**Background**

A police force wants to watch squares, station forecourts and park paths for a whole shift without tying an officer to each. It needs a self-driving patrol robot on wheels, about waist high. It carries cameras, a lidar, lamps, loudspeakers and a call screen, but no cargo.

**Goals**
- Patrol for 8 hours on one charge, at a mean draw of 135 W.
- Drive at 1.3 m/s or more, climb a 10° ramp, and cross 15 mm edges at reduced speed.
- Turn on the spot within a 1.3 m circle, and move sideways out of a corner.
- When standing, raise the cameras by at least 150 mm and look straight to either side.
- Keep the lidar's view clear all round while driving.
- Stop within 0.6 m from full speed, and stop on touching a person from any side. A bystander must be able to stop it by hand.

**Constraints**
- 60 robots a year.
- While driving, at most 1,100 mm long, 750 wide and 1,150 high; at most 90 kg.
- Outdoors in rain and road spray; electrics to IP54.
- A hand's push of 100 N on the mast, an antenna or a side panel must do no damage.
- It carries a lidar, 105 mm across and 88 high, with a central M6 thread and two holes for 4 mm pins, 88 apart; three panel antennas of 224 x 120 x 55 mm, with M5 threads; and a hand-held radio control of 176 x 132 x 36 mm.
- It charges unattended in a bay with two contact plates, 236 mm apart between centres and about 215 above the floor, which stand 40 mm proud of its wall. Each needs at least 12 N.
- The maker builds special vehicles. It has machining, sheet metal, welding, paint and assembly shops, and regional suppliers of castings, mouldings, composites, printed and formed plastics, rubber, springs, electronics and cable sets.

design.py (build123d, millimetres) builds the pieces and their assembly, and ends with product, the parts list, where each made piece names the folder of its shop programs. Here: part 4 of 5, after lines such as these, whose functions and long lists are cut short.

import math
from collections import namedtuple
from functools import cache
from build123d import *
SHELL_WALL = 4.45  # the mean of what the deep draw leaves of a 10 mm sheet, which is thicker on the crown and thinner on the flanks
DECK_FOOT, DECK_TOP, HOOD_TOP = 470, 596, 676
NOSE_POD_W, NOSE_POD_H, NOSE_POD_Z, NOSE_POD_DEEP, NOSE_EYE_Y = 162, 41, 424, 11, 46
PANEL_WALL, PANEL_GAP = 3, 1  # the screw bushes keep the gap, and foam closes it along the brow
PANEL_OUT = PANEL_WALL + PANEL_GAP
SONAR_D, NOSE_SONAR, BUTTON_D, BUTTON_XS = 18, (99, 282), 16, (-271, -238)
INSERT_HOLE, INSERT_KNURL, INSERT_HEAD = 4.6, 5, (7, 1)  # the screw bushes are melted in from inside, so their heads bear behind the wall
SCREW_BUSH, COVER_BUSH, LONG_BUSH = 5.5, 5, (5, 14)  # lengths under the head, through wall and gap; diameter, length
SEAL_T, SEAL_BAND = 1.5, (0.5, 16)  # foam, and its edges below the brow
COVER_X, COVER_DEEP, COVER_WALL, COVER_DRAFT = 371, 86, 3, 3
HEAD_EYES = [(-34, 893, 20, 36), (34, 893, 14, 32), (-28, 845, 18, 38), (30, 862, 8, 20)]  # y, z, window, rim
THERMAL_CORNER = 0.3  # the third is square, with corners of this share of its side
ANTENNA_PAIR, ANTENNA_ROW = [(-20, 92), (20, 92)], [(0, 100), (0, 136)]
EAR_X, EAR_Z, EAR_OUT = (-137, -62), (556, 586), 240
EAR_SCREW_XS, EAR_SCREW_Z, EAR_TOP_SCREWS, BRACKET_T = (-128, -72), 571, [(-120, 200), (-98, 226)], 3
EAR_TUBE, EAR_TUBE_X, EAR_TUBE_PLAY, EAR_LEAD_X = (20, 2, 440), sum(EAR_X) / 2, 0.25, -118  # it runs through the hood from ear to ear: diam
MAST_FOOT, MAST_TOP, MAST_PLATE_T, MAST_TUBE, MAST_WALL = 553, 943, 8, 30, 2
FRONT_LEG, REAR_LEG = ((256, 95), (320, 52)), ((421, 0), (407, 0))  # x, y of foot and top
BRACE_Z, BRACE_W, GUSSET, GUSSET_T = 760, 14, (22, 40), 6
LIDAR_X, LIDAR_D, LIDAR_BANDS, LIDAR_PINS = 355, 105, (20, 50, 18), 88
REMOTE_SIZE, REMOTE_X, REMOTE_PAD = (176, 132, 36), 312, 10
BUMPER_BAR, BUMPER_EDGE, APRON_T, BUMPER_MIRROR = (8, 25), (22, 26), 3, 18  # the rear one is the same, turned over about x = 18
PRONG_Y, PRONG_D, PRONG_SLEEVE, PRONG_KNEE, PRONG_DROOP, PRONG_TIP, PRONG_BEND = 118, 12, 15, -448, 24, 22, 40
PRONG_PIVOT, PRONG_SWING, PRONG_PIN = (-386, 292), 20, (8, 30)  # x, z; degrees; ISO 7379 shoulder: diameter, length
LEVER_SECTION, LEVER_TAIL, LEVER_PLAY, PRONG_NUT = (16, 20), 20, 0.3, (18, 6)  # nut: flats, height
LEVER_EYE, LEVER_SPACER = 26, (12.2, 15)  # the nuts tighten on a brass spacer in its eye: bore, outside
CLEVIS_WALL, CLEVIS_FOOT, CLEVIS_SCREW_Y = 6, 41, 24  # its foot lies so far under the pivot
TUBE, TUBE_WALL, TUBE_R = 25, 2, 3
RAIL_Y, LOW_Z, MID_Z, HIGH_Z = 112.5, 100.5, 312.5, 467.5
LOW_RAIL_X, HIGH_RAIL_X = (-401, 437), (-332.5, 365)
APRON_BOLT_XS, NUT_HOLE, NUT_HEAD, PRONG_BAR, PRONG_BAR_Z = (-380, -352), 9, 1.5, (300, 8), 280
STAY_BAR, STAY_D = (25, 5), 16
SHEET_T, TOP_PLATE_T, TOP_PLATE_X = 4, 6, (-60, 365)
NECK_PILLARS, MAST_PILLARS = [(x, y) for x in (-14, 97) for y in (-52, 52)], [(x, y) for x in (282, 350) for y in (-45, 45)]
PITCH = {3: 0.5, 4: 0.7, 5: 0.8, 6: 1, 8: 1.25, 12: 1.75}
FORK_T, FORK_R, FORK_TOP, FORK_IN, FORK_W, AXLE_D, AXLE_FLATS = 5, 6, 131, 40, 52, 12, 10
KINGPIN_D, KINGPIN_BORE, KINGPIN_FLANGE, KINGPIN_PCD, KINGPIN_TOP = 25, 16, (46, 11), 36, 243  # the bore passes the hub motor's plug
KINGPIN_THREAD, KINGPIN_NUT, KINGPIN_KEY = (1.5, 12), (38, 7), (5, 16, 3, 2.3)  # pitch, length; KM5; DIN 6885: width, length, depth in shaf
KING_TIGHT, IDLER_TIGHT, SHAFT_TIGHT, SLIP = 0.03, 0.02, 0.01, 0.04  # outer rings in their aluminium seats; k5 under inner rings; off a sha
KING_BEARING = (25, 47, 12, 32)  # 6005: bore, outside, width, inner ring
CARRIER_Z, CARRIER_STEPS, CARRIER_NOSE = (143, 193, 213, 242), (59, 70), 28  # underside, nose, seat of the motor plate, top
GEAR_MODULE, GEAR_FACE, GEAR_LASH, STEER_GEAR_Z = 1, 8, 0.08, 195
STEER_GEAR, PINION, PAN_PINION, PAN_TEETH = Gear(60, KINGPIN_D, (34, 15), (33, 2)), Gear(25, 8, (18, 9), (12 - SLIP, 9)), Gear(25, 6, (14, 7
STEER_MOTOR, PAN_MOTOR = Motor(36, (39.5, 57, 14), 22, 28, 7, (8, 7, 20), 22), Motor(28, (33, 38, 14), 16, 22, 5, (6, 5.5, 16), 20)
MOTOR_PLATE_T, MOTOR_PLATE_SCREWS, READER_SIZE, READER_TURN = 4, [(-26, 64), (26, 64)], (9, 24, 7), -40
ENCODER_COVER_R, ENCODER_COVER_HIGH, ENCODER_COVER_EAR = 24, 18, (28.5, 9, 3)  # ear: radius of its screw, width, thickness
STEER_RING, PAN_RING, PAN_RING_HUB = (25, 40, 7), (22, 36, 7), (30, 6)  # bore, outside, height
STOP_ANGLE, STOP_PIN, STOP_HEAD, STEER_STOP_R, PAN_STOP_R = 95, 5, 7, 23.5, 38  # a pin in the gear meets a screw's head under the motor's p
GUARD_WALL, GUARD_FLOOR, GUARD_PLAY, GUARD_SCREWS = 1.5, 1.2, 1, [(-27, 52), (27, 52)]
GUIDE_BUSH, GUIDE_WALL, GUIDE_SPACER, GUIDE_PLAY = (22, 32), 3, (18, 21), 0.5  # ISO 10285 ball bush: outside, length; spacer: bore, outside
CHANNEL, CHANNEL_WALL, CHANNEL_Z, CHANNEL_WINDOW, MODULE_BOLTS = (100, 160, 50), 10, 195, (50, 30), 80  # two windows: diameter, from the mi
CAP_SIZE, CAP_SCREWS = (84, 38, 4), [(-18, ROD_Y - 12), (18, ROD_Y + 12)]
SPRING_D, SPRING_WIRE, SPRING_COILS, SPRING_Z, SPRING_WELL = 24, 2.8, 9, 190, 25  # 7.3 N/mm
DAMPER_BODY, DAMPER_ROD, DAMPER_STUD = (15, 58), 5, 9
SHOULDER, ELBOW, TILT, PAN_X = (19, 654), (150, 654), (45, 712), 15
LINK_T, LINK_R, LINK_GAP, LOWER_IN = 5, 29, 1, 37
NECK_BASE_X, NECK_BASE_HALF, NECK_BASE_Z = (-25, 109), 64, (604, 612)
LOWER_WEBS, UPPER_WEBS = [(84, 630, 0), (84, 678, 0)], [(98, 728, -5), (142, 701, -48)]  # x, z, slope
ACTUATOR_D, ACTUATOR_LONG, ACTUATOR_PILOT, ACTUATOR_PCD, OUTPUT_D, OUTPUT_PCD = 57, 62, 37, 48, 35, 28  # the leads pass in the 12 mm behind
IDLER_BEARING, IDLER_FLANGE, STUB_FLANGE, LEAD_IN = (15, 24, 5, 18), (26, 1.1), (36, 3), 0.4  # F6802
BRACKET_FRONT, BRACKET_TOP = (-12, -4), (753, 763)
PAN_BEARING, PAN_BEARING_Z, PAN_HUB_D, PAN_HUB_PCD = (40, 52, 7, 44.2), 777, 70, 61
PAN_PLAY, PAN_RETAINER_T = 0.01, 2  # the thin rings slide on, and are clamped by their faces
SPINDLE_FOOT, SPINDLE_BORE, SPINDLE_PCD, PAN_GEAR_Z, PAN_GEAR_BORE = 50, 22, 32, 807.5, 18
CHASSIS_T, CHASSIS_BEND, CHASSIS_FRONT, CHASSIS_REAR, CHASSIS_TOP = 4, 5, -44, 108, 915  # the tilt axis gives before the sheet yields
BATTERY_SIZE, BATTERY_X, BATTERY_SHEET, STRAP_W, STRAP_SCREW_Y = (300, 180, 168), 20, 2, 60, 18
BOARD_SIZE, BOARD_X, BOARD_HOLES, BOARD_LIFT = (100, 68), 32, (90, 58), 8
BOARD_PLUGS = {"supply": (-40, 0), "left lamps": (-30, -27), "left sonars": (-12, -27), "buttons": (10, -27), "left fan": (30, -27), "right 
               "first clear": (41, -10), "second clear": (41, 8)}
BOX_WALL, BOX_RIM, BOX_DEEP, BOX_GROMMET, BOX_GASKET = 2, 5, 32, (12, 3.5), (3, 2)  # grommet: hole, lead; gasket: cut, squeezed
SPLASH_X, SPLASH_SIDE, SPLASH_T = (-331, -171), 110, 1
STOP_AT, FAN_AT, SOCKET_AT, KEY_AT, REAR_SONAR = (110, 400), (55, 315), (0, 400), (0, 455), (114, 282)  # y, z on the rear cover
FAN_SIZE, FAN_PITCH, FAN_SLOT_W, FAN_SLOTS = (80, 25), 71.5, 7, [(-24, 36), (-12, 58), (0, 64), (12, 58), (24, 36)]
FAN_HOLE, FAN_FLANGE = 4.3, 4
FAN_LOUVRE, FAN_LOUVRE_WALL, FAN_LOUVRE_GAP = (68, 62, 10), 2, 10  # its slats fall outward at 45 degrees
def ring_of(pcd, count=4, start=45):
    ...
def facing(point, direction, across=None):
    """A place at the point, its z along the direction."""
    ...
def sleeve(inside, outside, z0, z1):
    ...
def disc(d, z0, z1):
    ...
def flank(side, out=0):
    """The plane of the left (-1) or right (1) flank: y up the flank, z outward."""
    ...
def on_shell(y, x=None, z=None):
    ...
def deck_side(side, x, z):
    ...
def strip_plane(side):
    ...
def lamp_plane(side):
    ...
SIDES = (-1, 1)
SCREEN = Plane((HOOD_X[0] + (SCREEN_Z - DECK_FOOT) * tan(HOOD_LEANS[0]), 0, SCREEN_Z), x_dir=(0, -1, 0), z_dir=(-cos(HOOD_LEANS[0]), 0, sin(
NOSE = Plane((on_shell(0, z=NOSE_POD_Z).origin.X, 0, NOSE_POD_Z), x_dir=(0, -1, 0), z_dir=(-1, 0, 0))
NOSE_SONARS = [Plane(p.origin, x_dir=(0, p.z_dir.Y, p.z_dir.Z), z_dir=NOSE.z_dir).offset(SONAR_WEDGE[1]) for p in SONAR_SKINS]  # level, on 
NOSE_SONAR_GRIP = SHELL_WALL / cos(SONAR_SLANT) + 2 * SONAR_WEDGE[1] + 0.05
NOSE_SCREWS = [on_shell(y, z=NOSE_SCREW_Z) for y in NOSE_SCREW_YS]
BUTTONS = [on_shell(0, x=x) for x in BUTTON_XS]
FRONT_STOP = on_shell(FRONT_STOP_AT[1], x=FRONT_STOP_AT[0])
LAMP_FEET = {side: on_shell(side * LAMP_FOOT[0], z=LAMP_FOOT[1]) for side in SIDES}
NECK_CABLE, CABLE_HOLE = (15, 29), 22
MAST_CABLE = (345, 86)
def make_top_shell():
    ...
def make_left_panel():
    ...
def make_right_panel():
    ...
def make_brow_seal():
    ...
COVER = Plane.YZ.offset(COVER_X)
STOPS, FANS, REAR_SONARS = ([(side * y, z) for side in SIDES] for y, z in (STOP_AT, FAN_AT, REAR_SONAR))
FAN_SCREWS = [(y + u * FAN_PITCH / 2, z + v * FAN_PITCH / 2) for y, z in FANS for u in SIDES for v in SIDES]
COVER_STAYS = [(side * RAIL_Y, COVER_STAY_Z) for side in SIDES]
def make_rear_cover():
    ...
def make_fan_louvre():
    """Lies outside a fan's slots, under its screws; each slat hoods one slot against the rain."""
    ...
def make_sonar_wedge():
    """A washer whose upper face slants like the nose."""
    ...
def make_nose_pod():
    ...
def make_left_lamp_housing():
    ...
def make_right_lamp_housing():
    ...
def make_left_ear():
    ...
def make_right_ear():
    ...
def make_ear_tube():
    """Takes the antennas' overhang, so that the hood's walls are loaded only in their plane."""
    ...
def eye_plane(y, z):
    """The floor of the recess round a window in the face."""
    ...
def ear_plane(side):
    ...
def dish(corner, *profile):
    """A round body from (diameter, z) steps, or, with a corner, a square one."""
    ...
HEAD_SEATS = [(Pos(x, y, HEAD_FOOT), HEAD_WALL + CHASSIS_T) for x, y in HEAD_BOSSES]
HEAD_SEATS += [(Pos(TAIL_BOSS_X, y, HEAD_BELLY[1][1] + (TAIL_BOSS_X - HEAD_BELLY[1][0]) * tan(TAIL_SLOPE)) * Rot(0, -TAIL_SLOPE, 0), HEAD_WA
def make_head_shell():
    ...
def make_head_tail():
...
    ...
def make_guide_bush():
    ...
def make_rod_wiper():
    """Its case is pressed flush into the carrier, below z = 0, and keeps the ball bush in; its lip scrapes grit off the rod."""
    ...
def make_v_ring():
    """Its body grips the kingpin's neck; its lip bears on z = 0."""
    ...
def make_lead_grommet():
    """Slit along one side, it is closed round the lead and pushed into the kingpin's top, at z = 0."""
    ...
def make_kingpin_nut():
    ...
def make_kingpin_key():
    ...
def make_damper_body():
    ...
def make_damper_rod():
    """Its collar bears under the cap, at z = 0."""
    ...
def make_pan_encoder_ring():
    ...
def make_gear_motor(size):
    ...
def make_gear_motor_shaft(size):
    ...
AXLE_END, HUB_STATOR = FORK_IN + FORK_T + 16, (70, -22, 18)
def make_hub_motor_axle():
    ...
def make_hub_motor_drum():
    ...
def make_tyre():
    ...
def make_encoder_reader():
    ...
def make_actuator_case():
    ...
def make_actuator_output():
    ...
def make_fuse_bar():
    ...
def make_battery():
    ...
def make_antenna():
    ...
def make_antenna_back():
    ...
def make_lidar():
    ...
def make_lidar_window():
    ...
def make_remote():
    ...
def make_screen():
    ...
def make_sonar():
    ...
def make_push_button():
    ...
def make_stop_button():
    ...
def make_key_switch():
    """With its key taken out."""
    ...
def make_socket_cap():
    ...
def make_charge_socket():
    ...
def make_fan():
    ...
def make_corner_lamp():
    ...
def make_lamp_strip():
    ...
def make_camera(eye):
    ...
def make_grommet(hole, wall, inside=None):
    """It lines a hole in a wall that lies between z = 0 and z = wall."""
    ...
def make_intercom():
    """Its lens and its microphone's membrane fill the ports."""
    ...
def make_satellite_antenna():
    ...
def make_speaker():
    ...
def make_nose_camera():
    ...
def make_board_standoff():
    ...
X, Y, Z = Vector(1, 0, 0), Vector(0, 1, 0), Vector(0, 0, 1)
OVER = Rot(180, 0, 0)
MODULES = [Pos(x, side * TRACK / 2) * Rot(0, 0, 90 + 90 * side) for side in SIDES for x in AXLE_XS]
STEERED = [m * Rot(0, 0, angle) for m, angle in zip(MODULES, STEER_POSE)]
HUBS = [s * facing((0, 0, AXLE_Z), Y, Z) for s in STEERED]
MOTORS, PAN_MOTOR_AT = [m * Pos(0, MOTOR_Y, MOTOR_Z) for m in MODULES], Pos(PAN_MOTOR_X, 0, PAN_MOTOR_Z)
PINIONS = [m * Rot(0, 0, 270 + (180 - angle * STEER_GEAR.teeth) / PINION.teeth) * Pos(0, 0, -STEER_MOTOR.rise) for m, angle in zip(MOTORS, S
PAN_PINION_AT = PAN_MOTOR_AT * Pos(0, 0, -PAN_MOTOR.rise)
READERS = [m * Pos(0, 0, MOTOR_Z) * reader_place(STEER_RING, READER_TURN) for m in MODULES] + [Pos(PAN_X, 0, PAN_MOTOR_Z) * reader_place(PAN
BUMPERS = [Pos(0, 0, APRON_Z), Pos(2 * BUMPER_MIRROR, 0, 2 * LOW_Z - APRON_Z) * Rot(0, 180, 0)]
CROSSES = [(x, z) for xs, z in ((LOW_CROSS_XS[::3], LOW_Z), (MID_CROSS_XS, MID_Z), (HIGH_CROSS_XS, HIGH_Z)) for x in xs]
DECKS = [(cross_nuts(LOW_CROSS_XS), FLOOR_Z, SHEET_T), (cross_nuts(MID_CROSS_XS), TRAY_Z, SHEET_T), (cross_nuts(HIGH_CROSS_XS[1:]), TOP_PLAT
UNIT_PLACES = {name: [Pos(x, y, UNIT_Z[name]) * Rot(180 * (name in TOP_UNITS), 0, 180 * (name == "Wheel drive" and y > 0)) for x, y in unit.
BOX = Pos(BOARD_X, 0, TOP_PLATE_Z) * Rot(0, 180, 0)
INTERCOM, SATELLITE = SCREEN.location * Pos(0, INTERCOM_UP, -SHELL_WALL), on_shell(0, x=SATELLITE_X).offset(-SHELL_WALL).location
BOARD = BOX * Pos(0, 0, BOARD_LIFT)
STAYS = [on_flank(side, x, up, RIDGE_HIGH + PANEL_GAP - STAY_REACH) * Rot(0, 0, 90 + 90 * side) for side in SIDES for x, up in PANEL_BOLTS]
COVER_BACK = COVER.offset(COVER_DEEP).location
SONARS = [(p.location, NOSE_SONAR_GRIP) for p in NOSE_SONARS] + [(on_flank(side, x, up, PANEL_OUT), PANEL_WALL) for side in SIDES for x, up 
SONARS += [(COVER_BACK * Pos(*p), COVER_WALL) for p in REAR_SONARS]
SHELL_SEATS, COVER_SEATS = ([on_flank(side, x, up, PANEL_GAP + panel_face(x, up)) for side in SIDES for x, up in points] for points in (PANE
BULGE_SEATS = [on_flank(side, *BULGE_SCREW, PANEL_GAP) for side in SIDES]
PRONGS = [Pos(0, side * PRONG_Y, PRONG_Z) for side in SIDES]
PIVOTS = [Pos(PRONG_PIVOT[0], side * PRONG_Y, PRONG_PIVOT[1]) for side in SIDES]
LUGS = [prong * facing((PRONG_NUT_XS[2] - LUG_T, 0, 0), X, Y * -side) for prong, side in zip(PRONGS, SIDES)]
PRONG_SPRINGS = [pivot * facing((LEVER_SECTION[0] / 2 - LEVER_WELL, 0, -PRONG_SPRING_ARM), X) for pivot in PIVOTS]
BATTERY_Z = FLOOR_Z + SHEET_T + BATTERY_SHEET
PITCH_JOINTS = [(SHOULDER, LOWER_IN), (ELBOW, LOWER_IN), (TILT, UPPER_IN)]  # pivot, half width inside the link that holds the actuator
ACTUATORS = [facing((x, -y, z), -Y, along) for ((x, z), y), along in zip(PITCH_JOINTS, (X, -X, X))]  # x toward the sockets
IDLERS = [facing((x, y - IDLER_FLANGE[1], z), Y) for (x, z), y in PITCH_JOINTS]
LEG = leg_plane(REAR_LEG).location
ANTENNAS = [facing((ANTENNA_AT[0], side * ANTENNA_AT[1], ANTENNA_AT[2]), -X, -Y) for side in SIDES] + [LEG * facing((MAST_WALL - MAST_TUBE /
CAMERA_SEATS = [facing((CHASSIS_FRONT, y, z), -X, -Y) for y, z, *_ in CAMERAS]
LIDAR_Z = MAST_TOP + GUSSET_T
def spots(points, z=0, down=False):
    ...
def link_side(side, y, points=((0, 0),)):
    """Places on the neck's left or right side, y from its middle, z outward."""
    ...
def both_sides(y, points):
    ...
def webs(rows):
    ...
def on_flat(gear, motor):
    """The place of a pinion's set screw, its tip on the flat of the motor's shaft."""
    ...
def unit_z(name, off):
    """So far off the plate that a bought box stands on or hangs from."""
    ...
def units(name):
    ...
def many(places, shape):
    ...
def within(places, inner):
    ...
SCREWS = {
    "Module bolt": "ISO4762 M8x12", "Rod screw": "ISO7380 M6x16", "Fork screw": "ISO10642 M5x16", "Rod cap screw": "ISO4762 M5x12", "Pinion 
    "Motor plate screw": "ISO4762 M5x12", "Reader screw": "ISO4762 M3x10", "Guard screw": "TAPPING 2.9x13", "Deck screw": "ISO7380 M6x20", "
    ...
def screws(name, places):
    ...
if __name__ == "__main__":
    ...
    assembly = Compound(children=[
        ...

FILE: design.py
        *many(spots([(0, -RAIL_Y), (0, RAIL_Y)], HIGH_Z), make_high_rail()),  # High rail
        *many([facing((x, side * RAIL_Y, LOW_TOP), Y * side, Z) for side in SIDES for x in POST_XS], make_post()),  # Post
        *many([facing((x, 0, z), Z, Y) for x, z in CROSSES], make_cross_tube()),  # Cross tube
        *many([facing((x, 0, LOW_Z), Z, Y) for x in STRAP_XS], make_battery_tube()),  # Battery tube
        facing((PRONG_BAR_X, 0, PRONG_BAR_Z), -X, Y) * make_prong_bar(),  # Prong bar-1
        *many(within(STAYS, [Pos(-STAY_HOLE, 0, -STAY_BAR[1])]), make_stay_bar()),  # Stay bar
        *many([p for points, z, _ in DECKS for p in spots(points, z - NUT_HEAD)] + within(BUMPERS, spots(APRON_BOLTS, -NUT_HEAD)) + spots(STRAP_SCREWS, LOW_TOP), make_rivet_nut()),  # Rivet nut
        *many([facing((x, side * RAIL_Y, LOW_Z), X * end, Y) for side in SIDES for x, end in zip(LOW_RAIL_X, SIDES)], make_rail_plug()),  # Rail plug
        *many([facing((COVER_STAY_ROOT, y, z), X) for y, z in COVER_STAYS], make_cover_stay()),  # Cover stay
        *many(STAYS, make_panel_stay()),  # Panel stay
        *screws("Stay screw", within(STAYS, spots([(0, 0)], -STAY_BAR[1], True))),  # Stay screw
        # wheel modules
        *many(within(MODULES, [facing((0, CHANNEL_BACK, CHANNEL_Z), -Y, X)]), make_module_channel()),  # Module channel
        *screws("Module bolt", within(MODULES, [facing((x, CHANNEL_BACK + TUBE_WALL, CHANNEL_Z + z), Y) for x, z in ring_of(MODULE_BOLTS * math.sqrt(2))])),  # Module bolt
        *many(within(MODULES, spots(RODS, CHANNEL_FOOT)), make_guide_rod()),  # Guide rod
        *many(within(MODULES, [Pos(0, 0, CHANNEL_TOP)]), make_rod_cap()),  # Rod cap
        *screws("Rod screw", within(MODULES, spots(RODS, CHANNEL_TOP + CAP_SIZE[2]))),  # Rod screw
        *screws("Rod cap screw", within(MODULES, spots(CAP_SCREWS, CHANNEL_TOP + CAP_SIZE[2]))),  # Rod cap screw
        *many(within(MODULES[:2] + MODULES[3:5], spots([STRUT], SPRING_Z)), make_spring()),  # Suspension spring
        *many(within(MODULES[2::3], spots([STRUT], SPRING_Z)), make_spring()),  # Rear suspension spring
        *many(within(MODULES, spots([STRUT], SPRING_Z)), make_damper_body()),  # Damper body
        *many(within(MODULES, spots([STRUT], CHANNEL_TOP)), make_damper_rod()),  # Damper rod
        *many(within(MODULES, spots([STRUT], CHANNEL_TOP + CAP_SIZE[2])), hexagon(8, 5, 4.7)),  # Damper nut
        *many(within(MODULES, spots([STRUT], CHANNEL_TOP - CHANNEL_WALL, True)), make_bump_stop()),  # Bump stop
        *many(within(MODULES, spots([STRUT], CHANNEL_FOOT + CHANNEL_WALL)), make_droop_stop()),  # Droop stop
        *many(within(MODULES, [Pos(0, 0, KING_Z)]), make_carrier()),  # Carrier
        *many(within(MODULES, spots(RODS, GUIDE_BUSH_Z) + spots(RODS, GUIDE_BUSH_Z + GUIDE_BUSH[1] + GUIDE_SPACER_LONG)), make_guide_bush()),  # Guide bush

        *many(within(MODULES, spots(RODS, GUIDE_BUSH_Z + GUIDE_BUSH[1])), make_guide_spacer()),  # Guide spacer
        *many(within(MODULES, spots(RODS, KING_Z, True) + spots(RODS, CARRIER_Z[3])), make_rod_wiper()),  # Rod wiper
        *many(within(MODULES, [Pos(0, MOTOR_Y, CARRIER_Z[1])]), make_plain_bush()),  # Pinion bush
        *many(within(MODULES, [Pos(0, 0, z) for z in KING_BEARING_ZS]), make_outer_ring(KING_BEARING)),  # Kingpin bearing outer
        *many(within(MODULES, [Pos(0, 0, z) for z in KING_BEARING_ZS]), make_inner_ring(KING_BEARING)),  # Kingpin bearing inner
        *many(within(MODULES, [Pos(0, 0, KING_Z + KING_BEARING[2])]), make_bearing_spacer()),  # Bearing spacer
        *many(within(STEERED, [Pos(0, 0, FORK_TOP)]), make_kingpin()),  # Kingpin
        *many(within(STEERED, [Pos(0, 0, KINGPIN_TOP)]), make_lead_grommet()),  # Lead grommet
        *many(within(STEERED, [Pos(0, 0, FORK_TOP) * KEY_SEAT.location]), make_kingpin_key()),  # Kingpin key
        *many(within(STEERED, [Pos(0, 0, STEER_GEAR_Z)]), make_steering_gear()),  # Steering gear
        *many(within(STEERED, [Pos(0, -STEER_STOP_R, STEER_GEAR_Z)]), dowel(STOP_PIN, 16)),  # Steering stop pin
        *many(within(STEERED, [Pos(0, 0, STEER_RING_Z)]), sleeve(*STEER_RING[:2], 0, STEER_RING[2])),  # Steering encoder ring
        *many(within(STEERED, [Pos(0, 0, STEER_RING_Z + STEER_RING[2])]), make_kingpin_nut()),  # Kingpin nut
        *many(within(STEERED, [facing((0, 0, FORK_TOP), -Z, Y)]), make_fork()),  # Fork
        *screws("Fork screw", within(STEERED, spots(FORK_SCREWS, FORK_TOP - FORK_T, True))),  # Fork screw
        *many(HUBS, make_hub_motor_axle()),  # Hub motor axle
        *many(HUBS, make_hub_motor_drum()),  # Hub motor drum
        *many(HUBS, make_tyre()),  # Tyre
        *many(within(HUBS, [Pos(0, 0, FORK_IN + FORK_T)]), make_lock_nut(AXLE_D)),  # Axle nut
        *many(within(MODULES, [Pos(0, 0, CARRIER_Z[2])]), make_motor_plate()),  # Motor plate
        *screws("Motor plate screw", within(MODULES, spots(MOTOR_PLATE_SCREWS, MOTOR_Z))),  # Motor plate screw
        *many(MODULES, make_gear_guard()),  # Gear guard
        *screws("Guard screw", within(MODULES, spots(GUARD_SCREWS, MOTOR_Z))),  # Guard screw
        *screws("Stop screw", within(MODULES, spots(stop_places(STEER_STOP_R, -90), CARRIER_Z[2], True)) + spots([PAN_STOP], PAN_PLATE_Z, True)),  # Stop screw
        *many(within(MOTORS, [OVER]), make_gear_motor(STEER_MOTOR)),  # Gear motor
        *many(within(PINIONS, [Pos(0, 0, STEER_MOTOR.rise) * OVER]), make_gear_motor_shaft(STEER_MOTOR)),  # Gear motor shaft
        *screws("Motor screw", within(MOTORS, spots(ring_of(STEER_MOTOR.pcd), -MOTOR_PLATE_T, True))),  # Motor screw
        *many(PINIONS, make_pinion()),  # Pinion
        *screws("Pinion set screw", within(PINIONS, [on_flat(PINION, STEER_MOTOR)]) + [PAN_PINION_AT * on_flat(PAN_PINION, PAN_MOTOR)]),  # Pinion set screw
        *many(READERS, make_encoder_reader()),  # Encoder reader
        *screws("Reader screw", within(READERS, spots([(0, -8), (0, 8)], READER_SIZE[2]))),  # Reader screw
        *many(within(MODULES, [Pos(0, 0, MOTOR_Z) * Rot(0, 0, READER_TURN)]), make_encoder_cover()),  # Encoder cover
        *screws("Encoder cover screw", within(MODULES, spots(ENCODER_COVER_SCREWS, MOTOR_Z + ENCODER_COVER_EAR[2]))),  # Encoder cover screw
        *many(within(STEERED, [Pos(0, 0, MOTOR_Z + ENCODER_COVER_HIGH)]), make_v_ring()),  # Kingpin seal
        # battery and electronics
        Pos(0, 0, FLOOR_Z) * make_belly_plate(),  # Belly plate-1
        facing((0, -DECK_WIDE, FLOOR_Z + SHEET_T + 2 * SPLASH_T + SPLASH_SIDE), Y, -Z) * make_splash_guard(),  # Splash guard-1
        Pos(0, 0, TRAY_Z) * make_electronics_tray(),  # Electronics tray-1
        Pos(0, 0, TOP_PLATE_Z) * make_top_plate(),  # Top plate-1
        *screws("Deck screw", [p for points, z, thick in DECKS for p in spots(points, z + thick)]),  # Deck screw
        facing((BATTERY_X, -BATTERY_SIZE[1] / 2 - 1 - BATTERY_SHEET, BATTERY_Z + BATTERY_SHEET + battery_tray().bends[0][0]), Y, -Z) * make_battery_tray(),  # Battery tray-1
        Pos(BATTERY_X, 0, BATTERY_Z) * make_battery(),  # Battery-1
        Pos(BATTERY_X, 0, BATTERY_Z + BATTERY_SIZE[2]) * make_battery_pad(),  # Battery pad-1
        Pos(BATTERY_X - BATTERY_SIZE[0] / 2 - STRAP_FOOT, 0, BATTERY_Z) * make_battery_strap(),  # Battery strap-1
        *screws("Strap screw", spots(STRAP_SCREWS, BATTERY_Z + BATTERY_SHEET)),  # Strap screw
        *units("Fuse block"),  # Fuse block
        *many(within(UNIT_PLACES["Fuse block"], spots([(x, 0) for x in FUSE_BARS.values()], UNITS["Fuse block"].size[2])), make_fuse_bar()),  # Terminal bar
        *units("Contactor"),  # Contactor
        *units("Converter"),  # Converter
        *units("Brake relay"),  # Brake relay
        *units("Precharge relay"),  # Precharge relay
        *units("Precharge contactor"),  # Precharge contactor
        *units("Dock diode"),  # Dock diode
        *units("Safety controller"),  # Safety controller
        *units("Wheel drive"),  # Wheel drive
        *units("Navigation computer"),  # Navigation computer
        *units("Vision computer"),  # Vision computer
        *units("Pan drive"),  # Pan drive
        *units("Network switch"),  # Network switch
        *units("Radio"),  # Radio
        *units("Lidar box"),  # Lidar box
        *screws("Unit screw", [p for name in BODY_UNITS for p in spots(unit_screws({name: UNITS[name]}), unit_z(name, UNIT_FLANGE[1]), name in TOP_UNITS)]),  # Unit screw
        *many(spots(BOARD_SCREWS, TOP_PLATE_Z, True), make_board_standoff()),  # Board standoff
        BOARD * make_chassis_board(),  # Chassis board-1
        *screws("Board screw", spots(BOARD_SCREWS, TOP_PLATE_Z - BOARD_LIFT - 1.6, True)),  # Board screw
        BOX * make_board_box(),  # Board box-1
        BOX * make_board_gasket(),  # Board gasket-1
        *many(within([BOX], spots(BOARD_PLUGS.values(), BOX_DEEP - BOX_WALL)), make_grommet(BOX_GROMMET[0], BOX_WALL, BOX_GROMMET[1])),  # Box grommet
        *screws("Box screw", within([BOX], spots(BOX_EARS, BOX_GASKET[1] + 3))),  # Box screw
        *many(spots(NECK_PILLARS, TOP_PLATE_TOP), make_neck_pillar()),  # Neck pillar
        *many(spots(MAST_PILLARS, TOP_PLATE_TOP), make_mast_pillar()),  # Mast pillar
        *screws("Pillar screw", spots(NECK_PILLARS + MAST_PILLARS, TOP_PLATE_Z, True)),  # Pillar screw
        *many([p for points, (long, neck) in ((NECK_PILLARS, NECK_PILLAR), (MAST_PILLARS, MAST_PILLAR)) for p in spots(points, TOP_PLATE_TOP + long - neck)], make_pillar_pad()),  # Pillar pad
        # bumpers and prongs
        BUMPERS[0] * make_apron(),  # Front apron-1
        BUMPERS[1] * make_apron(),  # Rear apron-1
        *many(within(BUMPERS, [Pos(0, 0, APRON_T - BUMPER_BAR[1] / 2)]), make_bumper_bar()),  # Bumper bar
        *many(within(BUMPERS, [Pos(0, 0, APRON_T - BUMPER_BAR[1] / 2)]), make_safety_edge()),  # Safety edge
        *screws("Apron screw", within(BUMPERS, spots(APRON_BOLTS, APRON_T))),  # Apron screw
        Pos(NOSE_ANGLE_X, 0, APRON_Z + APRON_T) * make_nose_angle(),  # Nose angle-1
        *screws("Angle screw", spots(NOSE_ANGLE_BOLTS, APRON_Z, True)),  # Angle screw
        Pos(APRON_CABLE_X, 0, APRON_Z) * make_grommet(10, APRON_T),  # Apron grommet-1
        *many(PRONGS, make_prong()),  # Prong
        *many(PRONGS, make_prong_sleeve()),  # Prong sleeve
        *many(within(PRONGS, [facing((x, 0, 0), X, Y) for x in PRONG_NUT_XS]), hexagon(PRONG_NUT[0], PRONG_D, PRONG_NUT[1])),  # Prong nut
        *many(within(PRONGS, [facing((LEVER_FRONT, 0, 0), X, Y)]), sleeve(*LEVER_SPACER, 0, LEVER_SECTION[0])),  # Lever spacer
        *many(LUGS, make_lug_terminal()),  # Prong lug
        *many(LUGS, make_lug_sleeve()),  # Lug sleeve
        *many(PIVOTS, make_prong_lever()),  # Prong lever
        *many(PIVOTS, make_prong_clevis()),  # Prong clevis
        *screws("Clevis screw", within(PIVOTS, [facing((CLEVIS_BACK - CLEVIS_WALL, y, z), -X) for y, z in CLEVIS_SCREWS])),  # Clevis screw
        *many(within(PIVOTS, [facing((0, PRONG_PIN[1] / 2, 0), -Y)]), make_prong_pin()),  # Prong pin
        *many(within(PIVOTS, [facing((0, PRONG_PIN[1] / 2, 0), Y)]), make_lock_nut(6)),  # Prong pin nut
        *many(PRONG_SPRINGS, make_prong_spring()),  # Prong spring
        # skin and its fittings
        Location() * make_top_shell(),  # Top shell-1
        flank(-1, PANEL_OUT).location * make_left_panel(),  # Left panel-1
        flank(1, PANEL_OUT).location * make_right_panel(),  # Right panel-1
        COVER.location * make_rear_cover(),  # Rear cover-1
        *many(within([Pos(on_shell(MAST_CABLE[1], x=MAST_CABLE[0]).origin), Pos(*NECK_CABLE, DECK_TOP)], [Pos(0, 0, -SHELL_WALL - 0.2)]), make_grommet(CABLE_HOLE + 3, SHELL_WALL + 0.4)),  # Shell grommet
        *many([flank(-1, PANEL_GAP - SEAL_T).location, flank(1, PANEL_GAP).location * Rot(0, 180, 0)], make_brow_seal()),  # Brow seal
        *many(SHELL_SEATS, make_screw_bush(SCREW_BUSH)),  # Screw bush
        *many(COVER_SEATS, make_screw_bush(COVER_BUSH)),  # Cover bush
        *many(BULGE_SEATS, sleeve(3, LONG_BUSH[0], -LONG_BUSH[1], 0)),  # Long bush
        *many([p.offset(0.05 - SHELL_WALL).location for p in NOSE_SCREWS], sleeve(4.3, 14, -NOSE_WASHER[0], 0)),  # Nose washer
        *screws("Cover bolt", within([COVER_BACK], spots(COVER_STAYS))),  # Cover bolt
        *screws("Nose screw", [p.location for p in NOSE_SCREWS]),  # Nose screw
        *screws("Panel bolt", within(STAYS, [Pos(0, 0, STAY_REACH + PANEL_WALL)])),  # Panel bolt
        *screws("Panel screw", within(SHELL_SEATS + COVER_SEATS + BULGE_SEATS, [Pos(0, 0, PANEL_WALL)])),  # Panel screw
        *many([place for place, _ in SONARS], make_sonar()),  # Sonar
        *many([place * Pos(0, 0, -wall - 4) * Rot(0, 0, 30) for place, wall in SONARS], hexagon(22, SONAR_D, 4)),  # Sonar nut
        *many(within([p.location for p in NOSE_SONARS], [Rot(0, 180, 0), Pos(0, 0, -NOSE_SONAR_GRIP)]), make_sonar_wedge()),  # Sonar wedge
        *many([p.location for p in BUTTONS], make_push_button()),  # Push button
        *many([p.offset(-SHELL_WALL - 3.1).location for p in BUTTONS], hexagon(19, BUTTON_D, 3)),  # Push button nut
        SCREEN.offset(-SHELL_WALL).location * make_screen(),  # Screen-1
        INTERCOM * make_intercom(),  # Intercom-1
        SATELLITE * make_satellite_antenna(),  # Satellite antenna-1
        Location() * make_nose_pod(),  # Nose pod-1
        NOSE.offset(-NOSE_POD_DEEP - 6).location * make_nose_camera(),  # Nose camera-1
        Location() * make_left_lamp_housing(),  # Left lamp housing-1
        Location() * make_right_lamp_housing(),  # Right lamp housing-1
        *many([lamp_plane(side).location for side in SIDES], make_corner_lamp()),  # Corner lamp
        *screws("Lamp screw", [LAMP_FEET[side].offset(-SHELL_WALL - 0.1).location * OVER for side in SIDES]),  # Lamp screw
        *many([strip_plane(side).location for side in SIDES], make_lamp_strip()),  # Lamp strip
        Location() * make_left_ear(),  # Left ear-1
        Location() * make_right_ear(),  # Right ear-1
        facing((EAR_TUBE_X, 0, EAR_SCREW_Z), Y) * make_ear_tube(),  # Ear tube-1
        *screws("Ear screw", [deck_side(side, x, EAR_SCREW_Z).offset(-SHELL_WALL).location * OVER for side in SIDES for x in EAR_SCREW_XS]),  # Ear screw
        facing((0, 0, EAR_Z[1]), Z, -X) * make_left_antenna_bracket(),  # Left antenna bracket-1
        facing((0, 0, EAR_Z[1]), Z, -X) * make_right_antenna_bracket(),  # Right antenna bracket-1
        *screws("Bracket screw", spots([(x, side * y) for side in SIDES for x, y in EAR_TOP_SCREWS], EAR_Z[1] + BRACKET_T)),  # Bracket screw
        *many(ANTENNAS, make_antenna()),  # Antenna
        *many(ANTENNAS, make_antenna_back()),  # Antenna back
        *screws("Antenna screw", within(ANTENNAS[:2], spots(ANTENNA_PAIR, -BRACKET_T, True))),  # Antenna screw
        *many(within([COVER_BACK], spots(STOPS)) + [FRONT_STOP.location], make_stop_button()),  # Stop button
        *many(within([COVER_BACK], spots(STOPS, -COVER_WALL - 6)) + [FRONT_STOP.offset(-SHELL_WALL - 6.15).location], hexagon(27, 22, 6)),  # Stop button nut
        COVER_BACK * Pos(*SOCKET_AT) * make_charge_socket(),  # Charge socket-1
        COVER_BACK * Pos(*SOCKET_AT, -COVER_WALL - 3) * hexagon(24, 20, 3),  # Charge socket nut-1
        COVER_BACK * Pos(*SOCKET_AT) * make_socket_cap(),  # Socket cap-1
        COVER_BACK * Pos(*KEY_AT) * make_key_switch(),  # Key switch-1
        COVER_BACK * Pos(*KEY_AT, -COVER_WALL - 6) * hexagon(27, 22, 6),  # Key switch nut-1
        *many(within([COVER_BACK], spots(FANS, -COVER_WALL - FAN_SIZE[1])), make_fan()),  # Fan
        *many(within([COVER_BACK], spots(FANS)), make_fan_louvre()),  # Fan louvre
        *screws("Fan screw", within([COVER_BACK], spots(FAN_SCREWS, FAN_LOUVRE_WALL))),  # Fan screw
        *many(within([COVER_BACK], spots(FAN_SCREWS, -COVER_WALL - FAN_FLANGE, True)), make_lock_nut(4)),  # Fan nut
        # mast
        Pos(0, 0, MAST_FOOT - MAST_PLATE_T) * make_mast_base(),  # Mast base-1
        *many([leg_plane(FRONT_LEG, -1).location * Rot(0, 180, 0), leg_plane(FRONT_LEG).location], make_front_leg()),  # Front leg
        LEG * make_rear_leg(),  # Rear leg-1
        Pos(0, 0, BRACE_Z) * make_mast_brace(),  # Mast brace-1
        Pos(0, 0, MAST_TOP) * make_mast_top(),  # Mast top-1
        *many([facing((FRONT_LEG[1][0] - 3, side * (FRONT_LEG[1][1] - MAST_TUBE / 2 - 0.25), MAST_TOP), X * -side, Y * -side) * Pos(0, 0, -GUSSET_T / 2) for side in SIDES], make_front_gusset()),  # Front gusset
        facing((REAR_LEG[1][0] - MAST_TUBE / 2 - 0.02, -GUSSET_T / 2, MAST_TOP), Y, -X) * make_rear_gusset(),  # Rear gusset-1
        *screws("Base screw", spots(MAST_PILLARS, MAST_FOOT) + spots(NECK_PILLARS, NECK_BASE_Z[1])),  # Base screw
        *many(spots(LIDAR_DOWELS, MAST_TOP + 1), dowel(4, 10)),  # Lidar pin
        Pos(LIDAR_X, 0, LIDAR_Z) * make_lidar(),  # Lidar-1
        Pos(LIDAR_X, 0, LIDAR_Z) * make_lidar_window(),  # Lidar window-1
        *screws("Lidar screw", spots([(LIDAR_X, 0)], MAST_TOP, True)),  # Lidar screw
        *many(within(ANTENNAS[2:], spots(ANTENNA_ROW, -ANTENNA_SPACER[1])), sleeve(5.3, ANTENNA_SPACER[0], 0, ANTENNA_SPACER[1])),  # Antenna spacer
        *screws("Rear antenna screw", within(ANTENNAS[2:], spots(ANTENNA_ROW, -ANTENNA_SPACER[1] - MAST_WALL, True))),  # Rear antenna screw
        Pos(0, 0, MAST_FOOT) * make_remote_pad(),  # Remote pad-1
        Pos(REMOTE_X, 0, MAST_FOOT + REMOTE_PAD) * make_remote(),  # Remote control-1
        # neck
        Pos(0, 0, NECK_BASE_Z[0]) * make_neck_base(),  # Neck base-1
        facing((FOOT_AT[0], 0, FOOT_AT[1]), Z, Y) * make_neck_foot(),  # Neck foot-1
        *screws("Foot screw", spots(FOOT_BOLTS, NECK_BASE_Z[0], True)),  # Foot screw
        Plane.YZ.offset(BASE_FRONT[0]).location * make_base_front(),  # Base front-1
        link_side(-1, UPPER_IN)[0] * make_left_cheek(),  # Left cheek-1
        link_side(1, UPPER_IN)[0] * make_right_cheek(),  # Right cheek-1

        link_side(-1, LOWER_IN)[0] * make_left_lower_link(),  # Left lower link-1
        link_side(1, LOWER_IN)[0] * make_right_lower_link(),  # Right lower link-1
        link_side(-1, UPPER_IN)[0] * make_left_upper_link(),  # Left upper link-1
        link_side(1, UPPER_IN)[0] * make_right_upper_link(),  # Right upper link-1
        link_side(-1, BRACKET_IN)[0] * make_left_tilt_plate(),  # Left tilt plate-1
        link_side(1, BRACKET_IN)[0] * make_right_tilt_plate(),  # Right tilt plate-1
        *many(webs(LOWER_WEBS), make_lower_web()),  # Lower web
        *many(webs(UPPER_WEBS), make_upper_web()),  # Upper web
        *screws("Link screw", both_sides(UPPER_IN + LINK_T, FOOT_SCREWS + BASE_FRONT_SCREWS) + both_sides(LOWER_IN + LINK_T, web_screws(LOWER_WEBS)) + both_sides(UPPER_IN + LINK_T, web_screws(UPPER_WEBS))),  # Link screw
        Plane.YZ.offset(BRACKET_FRONT[0]).location * make_tilt_front(),  # Tilt front-1
        facing((0, 0, BRACKET_TOP[0]), Z, -Y) * make_tilt_top(),  # Tilt top-1
        *screws("Tilt plate screw", both_sides(BRACKET_IN + LINK_T, BRACKET_FRONT_SCREWS + BRACKET_TOP_SCREWS)),  # Tilt plate screw
        link_side(-1, BRACKET_IN + LINK_T)[0] * make_pivot_cover(),  # Pivot cover-1
        *screws("Pivot cover screw", link_side(-1, BRACKET_IN + LINK_T + 2, PIVOT_COVER_SCREWS)),  # Pivot cover screw
        *many(ACTUATORS, make_actuator_case()),  # Neck actuator
        *many(ACTUATORS, make_actuator_output()),  # Neck actuator output
        *screws("Actuator screw", [p for pivot, y in PITCH_JOINTS for p in link_side(-1, y + LINK_T, about(pivot, ACTUATOR_PCD))]),  # Actuator screw
        *screws("Output screw", [p for pivot, y in PITCH_JOINTS for p in link_side(-1, y + 2 * LINK_T + LINK_GAP, about(pivot, OUTPUT_PCD))]),  # Output screw
        *many(IDLERS, make_idler_outer_ring()),  # Idler bearing outer
        *many(IDLERS, make_inner_ring(IDLER_BEARING)),  # Idler bearing inner
        *many([link_side(1, y + 2 * LINK_T + LINK_GAP + STUB_FLANGE[1], [pivot])[0] * OVER for pivot, y in PITCH_JOINTS], make_stub_axle()),  # Stub axle
        *screws("Stub screw", [p for pivot, y in PITCH_JOINTS for p in link_side(1, y + 2 * LINK_T + LINK_GAP + STUB_FLANGE[1], about(pivot, STUB_PCD))]),  # Stub screw
        Pos(*NECK_CABLE, NECK_BASE_Z[1] + CUTS["neck_foot"].high) * make_loom_guide(),  # Loom guide-1
        Pos(PILLAR_TIE) * make_pillar_tie(),  # Pillar cable tie-1
        facing(LINK_TIE, X, -Z) * make_link_tie(),  # Link cable tie-1
        # head
        Pos(PAN_X, 0, BRACKET_TOP[1]) * make_pan_spindle(),  # Pan spindle-1
        *screws("Spindle screw", spots(about((PAN_X, 0), SPINDLE_PCD), BRACKET_TOP[0], True)),  # Spindle screw
        *many([Pos(PAN_X, 0, PAN_BEARING_Z + k * PAN_BEARING[2]) for k in (0, 1)], make_inner_ring(PAN_BEARING)),  # Pan bearing inner
        *many([Pos(PAN_X, 0, PAN_BEARING_Z + k * PAN_BEARING[2]) for k in (0, 1)], make_outer_ring(PAN_BEARING)),  # Pan bearing outer
        Pos(PAN_X, 0, PAN_BEARING_Z) * make_pan_hub(),  # Pan hub-1
        Pos(PAN_X, 0, PAN_BEARING_Z - PAN_RETAINER_T) * make_pan_retainer(),  # Pan retainer-1
        *screws("Retainer screw", spots(about((PAN_X, 0), PAN_HUB_PCD, 0), PAN_BEARING_Z - PAN_RETAINER_T, True)),  # Retainer screw
        facing((0, 0, CHASSIS_Z), Z, -X) * make_head_chassis(),  # Head chassis-1
        *screws("Pan hub screw", spots(about((PAN_X, 0), PAN_HUB_PCD), CHASSIS_Z + CHASSIS_T)),  # Pan hub screw
        Pos(PAN_X, 0, PAN_GEAR_Z) * make_pan_gear(),  # Pan gear-1
        *screws("Pan gear screw", spots(about((PAN_X, 0), SPINDLE_PCD, 0), PAN_GEAR_Z + GEAR_FACE)),  # Pan gear screw
        *many(within([Pos(PAN_X, 0)], spots(stop_places(PAN_STOP_R, 0), PAN_GEAR_Z)), dowel(STOP_PIN, 14)),  # Pan stop pin
        Pos(PAN_X, 0, PAN_MOTOR_Z) * make_pan_encoder_ring(),  # Pan encoder ring-1
        *screws("Ring set screw", [facing((PAN_X, SLIP / 2 - PAN_RING_HUB[0] / 2, PAN_MOTOR_Z + PAN_RING[2] + PAN_RING_HUB[1] / 2), -Y)]),  # Ring set screw
        PAN_MOTOR_AT * OVER * make_gear_motor(PAN_MOTOR),  # Pan motor-1
        PAN_MOTOR_AT * OVER * make_gear_motor_shaft(PAN_MOTOR),  # Pan motor shaft-1
        *screws("Pan motor screw", within([PAN_MOTOR_AT], spots(ring_of(PAN_MOTOR.pcd), -MOTOR_PLATE_T, True))),  # Pan motor screw
        PAN_PINION_AT * make_pan_pinion(),  # Pan pinion-1
        *many(spots(PAN_POSTS, CHASSIS_Z + CHASSIS_T), hexagon(8, 5, PAN_POST_LONG)),  # Pan post
        Pos(0, 0, PAN_PLATE_Z) * make_pan_plate(),  # Pan plate-1
        *screws("Pan post screw", spots(PAN_POSTS, CHASSIS_Z, True) + spots(PAN_POSTS, PAN_PLATE_Z + MOTOR_PLATE_T)),  # Pan post screw
        CAMERA_SEATS[0] * make_camera(CAMERAS[0]),  # Day camera-1
        CAMERA_SEATS[1] * make_camera(CAMERAS[1]),  # Wide camera-1
        CAMERA_SEATS[2] * make_camera(CAMERAS[2]),  # Thermal camera-1
        *screws("Camera screw", within(CAMERA_SEATS, spots(CAMERA_SCREWS, -CHASSIS_T, True))),  # Camera screw
        Location() * make_head_shell(),  # Head shell-1
        Location() * make_head_tail(),  # Head tail-1
        Location() * make_head_floor(),  # Head floor-1
        Location() * make_collar(),  # Collar-1
        *screws("Head screw", [seat * OVER for seat, _ in HEAD_SEATS]),  # Head screw
        *units("Head switch"),  # Head switch
        *units("Audio module"),  # Audio module
        *screws("Head unit screw", spots(unit_screws(HEAD_UNITS), HEAD_UNIT_Z + UNIT_FLANGE[1])),  # Head unit screw
        eye_plane(*HEAD_EYES[0][:2]).location * disc(HEAD_EYES[0][2] - 0.2, -2, 0),  # Day window-1
        eye_plane(*HEAD_EYES[1][:2]).location * disc(HEAD_EYES[1][2] - 0.2, -2, 0),  # Wide window-1
        eye_plane(*HEAD_EYES[2][:2]).location * dish(THERMAL_CORNER, *((HEAD_EYES[2][2] - 0.2, z) for z in (-2, 0))),  # Thermal window-1
        eye_plane(*HEAD_EYES[3][:2]).location * disc(HEAD_EYES[3][2] - 0.2, -3, 0),  # Microphone-1
        facing((CHASSIS_FRONT, *HEAD_EYES[3][:2]), X) * make_grommet(12, CHASSIS_T),  # Head grommet-1
        *many([ear_plane(side).location for side in SIDES], make_speaker()),  # Speaker
    ])

    def made(material, finish, folder=None):
        return {"material": material, "finish": finish, "folder": folder}

    def bought(name, finish, grams=None, material=None, threads=None):
        return {key: value for key, value in dict(bought=name, finish=finish, grams=grams, material=material, threads=threads).items() if value}

    STEEL, STRONG, ALLOY, SHEET, SECTION = "mild steel S235", "structural steel S355", "aluminium 6061-T6", "aluminium 5052-H32", "aluminium 6063-T6"
    WHITE, BLACK, BLACK_ALLOY = "white paint", "black paint", "black anodised"
    HUB_MOTOR = "geared brushless hub motor 120 mm, 24 V 100 W, 5 to 1, 2.5 N m, with tyre, Hall sensors, encoder and 4 N m holding brake with hand release, IP65; 7 mm lead with a 13 mm round plug, leaving the axle's shoulder on the wheel's side of the fork"
    GEAR_MOTOR = "planetary gear motor, 36 mm, 24 V 25 W, 100 to 1, 60 rpm, 3 N m, with encoder and suppressor in a sealed case, M12 socket, IP67"
    SMALL_MOTOR = "planetary gear motor, 28 mm, 24 V 6 W, 100 to 1, 60 rpm, 0.6 N m, with encoder and suppressor"
    DAMPER, PLAIN_BUSH = "oil damper 5/15, stroke 30, 200 N s/m both ways, studs M6 and M5", "flanged plain bush 12 x 14 x 9, flange 20, plastic"
    ACTUATOR = "servo actuator 57 mm, 24 V, two planetary stages, 40 to 1, 9 N m rated, 27 N m peak, with brake, absolute output encoder and CAN driver, IP65"
    ANTENNA, DRIVER = "panel antenna 224 x 120 x 55, 5 GHz", "two-channel servo driver 24 V, 15 A brushless and 5 A brushed, two safe-torque-off inputs, brake output with a supply input of its own, CAN, IP65"
    LIDAR, STOP, BUTTON, SOCKET = "lidar scanner, 16 lines, 12 V 9 W", "emergency stop button for a 22 mm hole, round contact block, 2 NC", "panel push button 16 mm, momentary", "charging socket GX20, 3 poles, 15 A"
    SONAR, KEY = "ultrasonic sensor M18, 24 V, beam 24 degrees, one-wire bus, IP67", "key switch for a 22 mm hole, round contact block, 1 NO, IP65"
    FUSE_BLOCK, CONTACTOR = "sealed fuse block, two banks of eight ways and a minus bus, 32 V 150 A, IP67", "sealed drive contactor, 24 V coil, 150 A, with mirror contact, IP67"
    LUG = "crimp ring terminal M12, yellow, 4-6 mm2"
    INSERT = f"reverse-headed brass heat-set insert M3, knurl {INSERT_KNURL:.1f} for a {INSERT_HOLE} hole, head 7 x 1, {{:g}} long under the head"
    PAN_BEARING_NAME, IDLER_NAME = "thin section bearing 40 x 52 x 7, radial, 3.4 kN", "flanged ball bearing F6802-2RS, 15 x 24 x 5, flange 26"
    pieces = {
        **{name: made(SECTION, BLACK) for name in ("Low rail", "High rail", "Post", "Cross tube", "Battery tube")}, **{name: made(ALLOY, BLACK) for name in ("Stay bar", "Prong bar", "Cover stay")},
        **{name: made(STRONG, BLACK) for name in ("Bumper bar", "Fork", "Left antenna bracket", "Right antenna bracket")}, "Battery tray": made(SHEET, "aluminium"), "Battery strap": made(STEEL, BLACK),
        "Front apron": made(STEEL, WHITE, "apron"), "Rear apron": made(STEEL, BLACK, "apron"),
        **{name: made(ALLOY, BLACK_ALLOY) for name in ("Carrier", "Motor plate", "Neck foot", "Base front", "Lower web", "Upper web", "Tilt top", "Pivot cover", "Stub axle", "Pan spindle", "Pan hub", "Pan plate", "Neck pillar", "Mast pillar")},
        **{name: made(ALLOY, BLACK_ALLOY) for name in ("Kingpin", "Rod cap", "Pan retainer")}, **{name: made(ALLOY, "aluminium") for name in ("Bearing spacer", "Guide spacer", "Ear tube")},
        **{f"{side} {name}": made(ALLOY, BLACK_ALLOY) for side in ("Left", "Right") for name in ("cheek", "lower link", "upper link", "tilt plate")},
        **{name: made(ALLOY, BLACK) for name in ("Mast base", "Front leg", "Rear leg", "Mast brace", "Mast top", "Front gusset", "Rear gusset")},
        **{name: made(ALLOY, "aluminium") for name in ("Tilt front", "Panel stay", "Electronics tray", "Top plate")},
        "Belly plate": made(ALLOY, BLACK_ALLOY), "Neck base": made(ALLOY, WHITE), "Head chassis": made(SHEET, "aluminium"), "Module channel": made(SECTION, BLACK_ALLOY), "Nose angle": made(SECTION, "aluminium"),
        "Guide rod": made("hardened shaft steel", "chrome"), "Suspension spring": made("spring steel", "zinc steel"), "Rear suspension spring": made("spring steel", "zinc steel"),
        "Prong": made("brass C260", "nickel"), "Prong lever": made("PA12", "black plastic"), "Prong clevis": made("PA12", "black plastic"), "Prong spring": made("spring steel", "zinc steel"),
        **{name: made("steel C45", "blackened steel") for name in ("Steering gear", "Pinion", "Pan pinion")}, "Pan gear": made("aluminium 7075-T6", "aluminium"),
        "Bump stop": made("TPU", "yellow plastic"), "Droop stop": made("TPU", "yellow plastic"), "Pillar pad": made("rubber EPDM", "black rubber"), "Battery pad": made("foam", "black foam"), "Remote pad": made("foam", "black foam"),
        **{name: made("ABS", WHITE) for name in ("Top shell", "Left panel", "Right panel")}, "Rear cover": made("ABS", "#15171c paint"),
        **{name: made("PA12", WHITE) for name in ("Nose pod", "Left ear", "Right ear", "Head shell", "Head tail", "Head floor", "Collar", "Sonar wedge")}, "Left lamp housing": made("PA12", BLACK), "Right lamp housing": made("PA12", BLACK),
        **{name: made("PA12", "black plastic") for name in ("Gear guard", "Encoder cover", "Board box", "Fan louvre", "Loom guide")}, "Board gasket": made("foam", "black foam"), "Splash guard": made(SHEET, "aluminium"), "Brow seal": made("foam", "white foam"),
        "Chassis board": made("FR4", "green"),
        **{name: {"bought": size, "finish": "stainless steel"} for name, size in SCREWS.items()},
        **{name: {"bought": SCREWS[name], "finish": "blackened stainless steel"} for name in ("Link screw", "Panel bolt", "Cover bolt", "Panel screw", "Actuator screw", "Fan screw")},
        "Axle nut": {"bought": "ISO7040 M12"}, "Lidar pin": {"bought": "ISO2338 4x10"}, "Steering stop pin": {"bought": "ISO2338 5x16"}, "Pan stop pin": {"bought": "ISO2338 5x14"},
        "Damper nut": bought("ISO4032 M5", "stainless steel"), "Prong nut": bought("ISO4035 M12", "stainless steel"), "Prong pin nut": bought("ISO7040 M6", "stainless steel"), "Fan nut": bought("ISO10511 M4", "stainless steel"),
        "Prong pin": bought("shoulder screw 8 x 30, M6, ISO 7379, stainless", "stainless steel", 19, "stainless steel", tapped([(0, 0)], 6, 0, 11, male=True)),
        "Lever spacer": bought("spacer tube 12.2 x 15 x 16", "brass", 8, "brass"), "Prong lug": bought(LUG, "tin", 2.51, "copper, tinned"), "Lug sleeve": bought(LUG, "yellow plastic", 0.19, "pvc"),
        "Rail plug": bought("tube end plug or cap, plug for tube 25 x 25 x 1-2.5", "black plastic", 3.7, "polyethylene"),
        **{name: {**bought("cable tie 3.6 x 140, nylon, 180 N, UV-stabilised", "black plastic", 0.7, "pa66"), "flexible": True} for name in ("Pillar cable tie", "Link cable tie")},
        "Rivet nut": bought("steel rivet nut M6 with flat head, as set", "zinc steel", 3, threads=tapped([(0, 0)], 6, -4.7, 6.5)),
        **{name: bought(INSERT.format(long), "brass", 0.8, "brass", tapped([(0, 0)], 3, 0, long + INSERT_HEAD[1])) for name, long in (("Screw bush", SCREW_BUSH), ("Cover bush", COVER_BUSH))},
        "Long bush": bought("round brass spacer M3, 5 x 14, tapped through", "brass", 1.6, "brass", tapped([(0, 0)], 3, 0, LONG_BUSH[1])),
        "Guide bush": bought("self-aligning linear ball bush 12 x 22 x 32, sealed at both ends, 1020 N, static 1290 N", "black plastic", 21, "bearing steel"), "Pinion bush": bought(PLAIN_BUSH, "dark grey plastic", 0.7, "plastic"),
        "Rod wiper": bought("wiper ring 12 x 22 x 3 for ball bushes, NBR lip in a steel case that is pressed into an H7 bore", "black rubber", 2, "steel"), "Kingpin seal": bought("V-ring V-22A for a 22 mm shaft", "black rubber", 1.3, "rubber NBR"),
        "Damper body": bought(DAMPER, BLACK_ALLOY, 32, "aluminium", tapped([(0, 0)], 6, 0, DAMPER_STUD, male=True)), "Damper rod": bought(DAMPER, "chrome", 13, "steel", tapped([(0, 0)], 5, 12, 11, male=True)),
        "Kingpin bearing outer": {"bought": "BEARING 6005"}, "Kingpin bearing inner": {"bought": "BEARING 6005"},
        "Idler bearing outer": bought(IDLER_NAME, "ground steel", 5, "bearing steel"), "Idler bearing inner": bought(IDLER_NAME, "ground steel", 3, "bearing steel"),
        "Pan bearing outer": bought(PAN_BEARING_NAME, "ground steel", 18, "bearing steel"), "Pan bearing inner": bought(PAN_BEARING_NAME, "ground steel", 14, "bearing steel"),
        "Kingpin nut": bought("slotted shaft nut KM5, M25 x 1.5, self-locking", "zinc steel", 25, "steel", tapped([(0, 0)], KINGPIN_D, KINGPIN_NUT[1], KINGPIN_NUT[1], KINGPIN_THREAD[0])),
        "Kingpin key": bought("parallel key DIN6885 A 5 x 5 x 16, steel C45", "steel", 3, "steel C45"),
        "Pan motor": bought(SMALL_MOTOR, "steel", 185, "steel and zinc", tapped(ring_of(PAN_MOTOR.pcd), 3, 0, PAN_MOTOR.tap)), "Pan motor shaft": bought(SMALL_MOTOR, "steel", 5, "steel C45"),
        "Hub motor axle": bought(HUB_MOTOR, "zinc steel", 750, "steel", tapped([(0, 0)], AXLE_D, AXLE_END, AXLE_END - FORK_IN - FORK_T, male=True)),
        "Hub motor drum": bought(HUB_MOTOR, "#202124 paint", 420, "aluminium"), "Tyre": bought(HUB_MOTOR, "black rubber", 310, "rubber"),
        "Gear motor": bought(GEAR_MOTOR, "steel", 429, "steel and zinc", tapped(ring_of(STEER_MOTOR.pcd), 3, 0, STEER_MOTOR.tap)), "Gear motor shaft": bought(GEAR_MOTOR, "steel", 11, "steel C45"),
        "Steering encoder ring": bought("magnetic encoder ring 25 x 40 x 7, absolute", "dark grey steel", 38, "steel"),
        "Pan encoder ring": bought("magnetic encoder ring 22 x 36 x 7 on a hub, absolute", "dark grey steel", 45, "steel",
                                   [{"male": False, "d": 3, "pitch": PITCH[3], **{end: [0, -d / 2, PAN_RING[2] + PAN_RING_HUB[1] / 2] for end, d in (("from", PAN_RING_HUB[0]), ("to", PAN_RING[0]))}}]),
        "Encoder reader": bought("absolute magnetic encoder reader, 14 bit, 5 V, potted, IP67", "black plastic", 6),
        "Neck actuator": bought(ACTUATOR, BLACK_ALLOY, 420, "aluminium", tapped(ring_of(ACTUATOR_PCD), 3, 0, 7)),
        "Neck actuator output": bought(ACTUATOR, "steel", 60, "steel", tapped(ring_of(OUTPUT_PCD), 4, LINK_T + LINK_GAP, 8)),
        "Battery": bought("lithium iron phosphate battery 25.6 V 50 Ah, 100 A, with protection, thermistor, on-off input and 125 A fuse, IP65", "blue plastic", 11000),
        "Fuse block": bought(FUSE_BLOCK, "black plastic", 260), "Terminal bar": bought(FUSE_BLOCK, "brass", 20, "brass"), "Contactor": bought(CONTACTOR, "grey plastic", 190),
        "Precharge contactor": bought(CONTACTOR, "grey plastic", 190), "Dock diode": bought("potted ideal diode 36 V 20 A", BLACK_ALLOY, 45),
        "Converter": bought("DC converter 24 V to 12 V 120 W, four fused outputs, IP67", "aluminium", 300),
        "Brake relay": bought("safety relay, two channels with force-guided contacts and feedback, 24 V coils, 6 A, IP67", "yellow plastic", 60),
        "Precharge relay": bought("precharge relay, 24 V coil, 1 NO, with a 22 ohm 25 W resistor in series, IP67", BLACK_ALLOY, 55),
        "Safety controller": bought("safety controller for vehicles, 24 V 3 W, two-channel inputs, outputs for two contactors and two relays with feedback, speed and direction monitor, CAN, IP67", "yellow plastic", 380),
        "Wheel drive": bought(DRIVER, BLACK_ALLOY, 150), "Pan drive": bought("servo driver 24 V, 5 A brushed, CAN, with a 15 A fused bus outlet, IP65", BLACK_ALLOY, 150),
        "Navigation computer": bought("fanless navigation computer 12 V 25 W, IP65", "dark grey paint", 1400), "Vision computer": bought("vision computer 12 V 20 W, IP65", BLACK_ALLOY, 900),
        "Network switch": bought("Ethernet switch, five M12 ports with PoE+, 12 V 3 W, and up to 60 W through its ports, IP67", "dark grey paint", 220),
        "Radio": bought("radio router with satellite and inertial positioning, PoE 6 W, IP65", "aluminium", 220), "Lidar box": bought("lidar interface box with PoE+ splitter, 12 V out, IP65", "aluminium", 70),
        "Head switch": bought("Ethernet switch module 1 W, fed by PoE+, with 12 V on each of its four other ports, potted, IP65", "black plastic", 65),
        "Audio module": bought("network audio module with microphone input and two-channel amplifier, 12 V 6 W, potted, IP65", "black plastic", 48),
        "Intercom": bought("camera and microphone module, USB, 5 V 1 W", "black plastic", 4), "Satellite antenna": bought("active satellite antenna, 1.2 and 1.6 GHz, 44 mm, with adhesive face", "black plastic", 40),
        "Board standoff": bought("brass board spacer M3 x 8 with stud", "brass", 1.7, "brass", tapped([(0, 0)], 3, BOARD_LIFT, 6.5) + tapped([(0, 0)], 3, 0, 6, male=True)),
        "Pan post": bought("hexagon standoff M5 x 25, female-female, 8 across flats, brass", "brass", 8, "brass", tapped([(0, 0)], 5, 0, -12) + tapped([(0, 0)], 5, PAN_POST_LONG, 12)),
        "Antenna spacer": bought("spacer sleeve 5.3 x 12 x 36", BLACK_ALLOY, 9, "aluminium"),
        "Safety edge": bought("pressure-sensitive safety edge, D profile 22 x 26, normally closed", "#2c2e30 rubber", 330, "rubber EPDM"),
        **{name: bought(size, "black rubber", grams, "rubber EPDM") for name, size, grams in (
            ("Apron grommet", "rubber grommet for a 10 mm hole, 3 mm panel", 1), ("Box grommet", "sealing grommet for a 12 mm hole and a 3.5 mm lead, IP67", 0.7), ("Shell grommet", "rubber grommet for a 25 mm hole, 5 mm panel", 3),
            ("Lead grommet", "slit sealing grommet for a 16 mm hole and a 7 mm lead", 2.5), ("Nose washer", "rubber washer 4.3 x 14 x 3", 0.5), ("Head grommet", "rubber grommet for a 12 mm hole, 4 mm panel", 0.5), ("Prong sleeve", "rubber sleeve 12 x 15", 5), ("Socket cap", "rubber cap for a GX20 socket", 2))},
        "Sonar": bought(SONAR, "white plastic", 14, threads=tapped([(0, 0)], SONAR_D, 0, 18, 1, True)), "Sonar nut": bought(SONAR, "white plastic", 1, threads=tapped([(0, 0)], SONAR_D, 4, 4, 1)),
        "Push button": bought(BUTTON, "stainless steel", 14, "stainless steel", tapped([(0, 0)], BUTTON_D, 0, 14, 1, True)), "Push button nut": bought(BUTTON, "nickel", 3, "brass", tapped([(0, 0)], BUTTON_D, 3, 3, 1)),
        "Stop button": bought(STOP, "red plastic", 56, threads=tapped([(0, 0)], 22, 0, 13, 1.5, True)), "Stop button nut": bought(STOP, "grey plastic", 4, threads=tapped([(0, 0)], 22, 6, 6, 1.5)),
        "Key switch": bought(KEY, "chrome", 56, threads=tapped([(0, 0)], 22, 0, 16, 1.5, True)), "Key switch nut": bought(KEY, "grey plastic", 4, threads=tapped([(0, 0)], 22, 6, 6, 1.5)),
        "Charge socket": bought(SOCKET, "nickel", 22, "zinc", tapped([(0, 0)], 20, 0, 12, 1, True)), "Charge socket nut": bought(SOCKET, "nickel", 4, "zinc", tapped([(0, 0)], 20, 3, 3, 1)),
        "Fan": bought("axial fan 80 x 80 x 25, 24 V 2.4 W, 64 m3/h, with potted motor, IP68", "black plastic", 90, "plastic"),
        "Screen": bought("display 9 inch with glass front, 12 V 6 W", "#23272b gloss plastic", 480), "Nose camera": bought("stereo camera, USB, 5 V 2 W", "black plastic", 80),
        "Corner lamp": bought("double LED lamp 24 V 4 W", "chrome", 40), "Lamp strip": bought("LED strip lamp, six lenses, 24 V 3 W", "chrome", 30),
        "Antenna": bought(ANTENNA, "white plastic", 300), "Antenna back": bought(ANTENNA, "aluminium", 200, "aluminium", tapped(ANTENNA_PAIR + ANTENNA_ROW, 5, 0, -8)),
        "Lidar": bought(LIDAR, "aluminium", 800, "aluminium", tapped([(0, 0)], 6, 0, -10)), "Lidar window": bought(LIDAR, "#0b2a4a gloss plastic", 60),
        "Remote control": {**bought("radio remote control with its own cells", "light grey plastic", 600), "prop": True},
        **{f"{name} camera": bought(f"{name.lower()} camera module, Ethernet, 12 V 2 W", "black plastic", 60, threads=tapped(CAMERA_SCREWS, 3, 0, -6)) for name in ("Day", "Wide", "Thermal")},
        "Day window": bought("glass window 20 x 2", "#1a2026 gloss", 2, "glass"), "Wide window": bought("glass window 14 x 2", "#1a2026 gloss", 1, "glass"), "Thermal window": bought("germanium window 18 x 18 x 2", "#4b4f52 gloss", 3, "glass"),
        "Microphone": bought("electret microphone 8 mm", "dark grey plastic", 1), "Speaker": bought("waterproof speaker 36 mm, 8 ohm 2 W", "black plastic", 14),
    }
    for name, piece in pieces.items():
        if "folder" in piece:
            piece["folder"] = piece["folder"] or name.lower().replace(" ", "_")

    # ------------------------------------------------------------ what moves
    def some(name, count, first=1):
        return [f"{name}-{first + k}" for k in range(count)]

    def nth(k, **counts):
        """The k-th set of copies: Ball_bush=2 gives the two bushes of module k."""
        return [copy for name, count in counts.items() for copy in some(name.replace("_", " "), count, (k - 1) * count + 1)]

    def one(*names):
        return [f"{name}-1" for name in names]
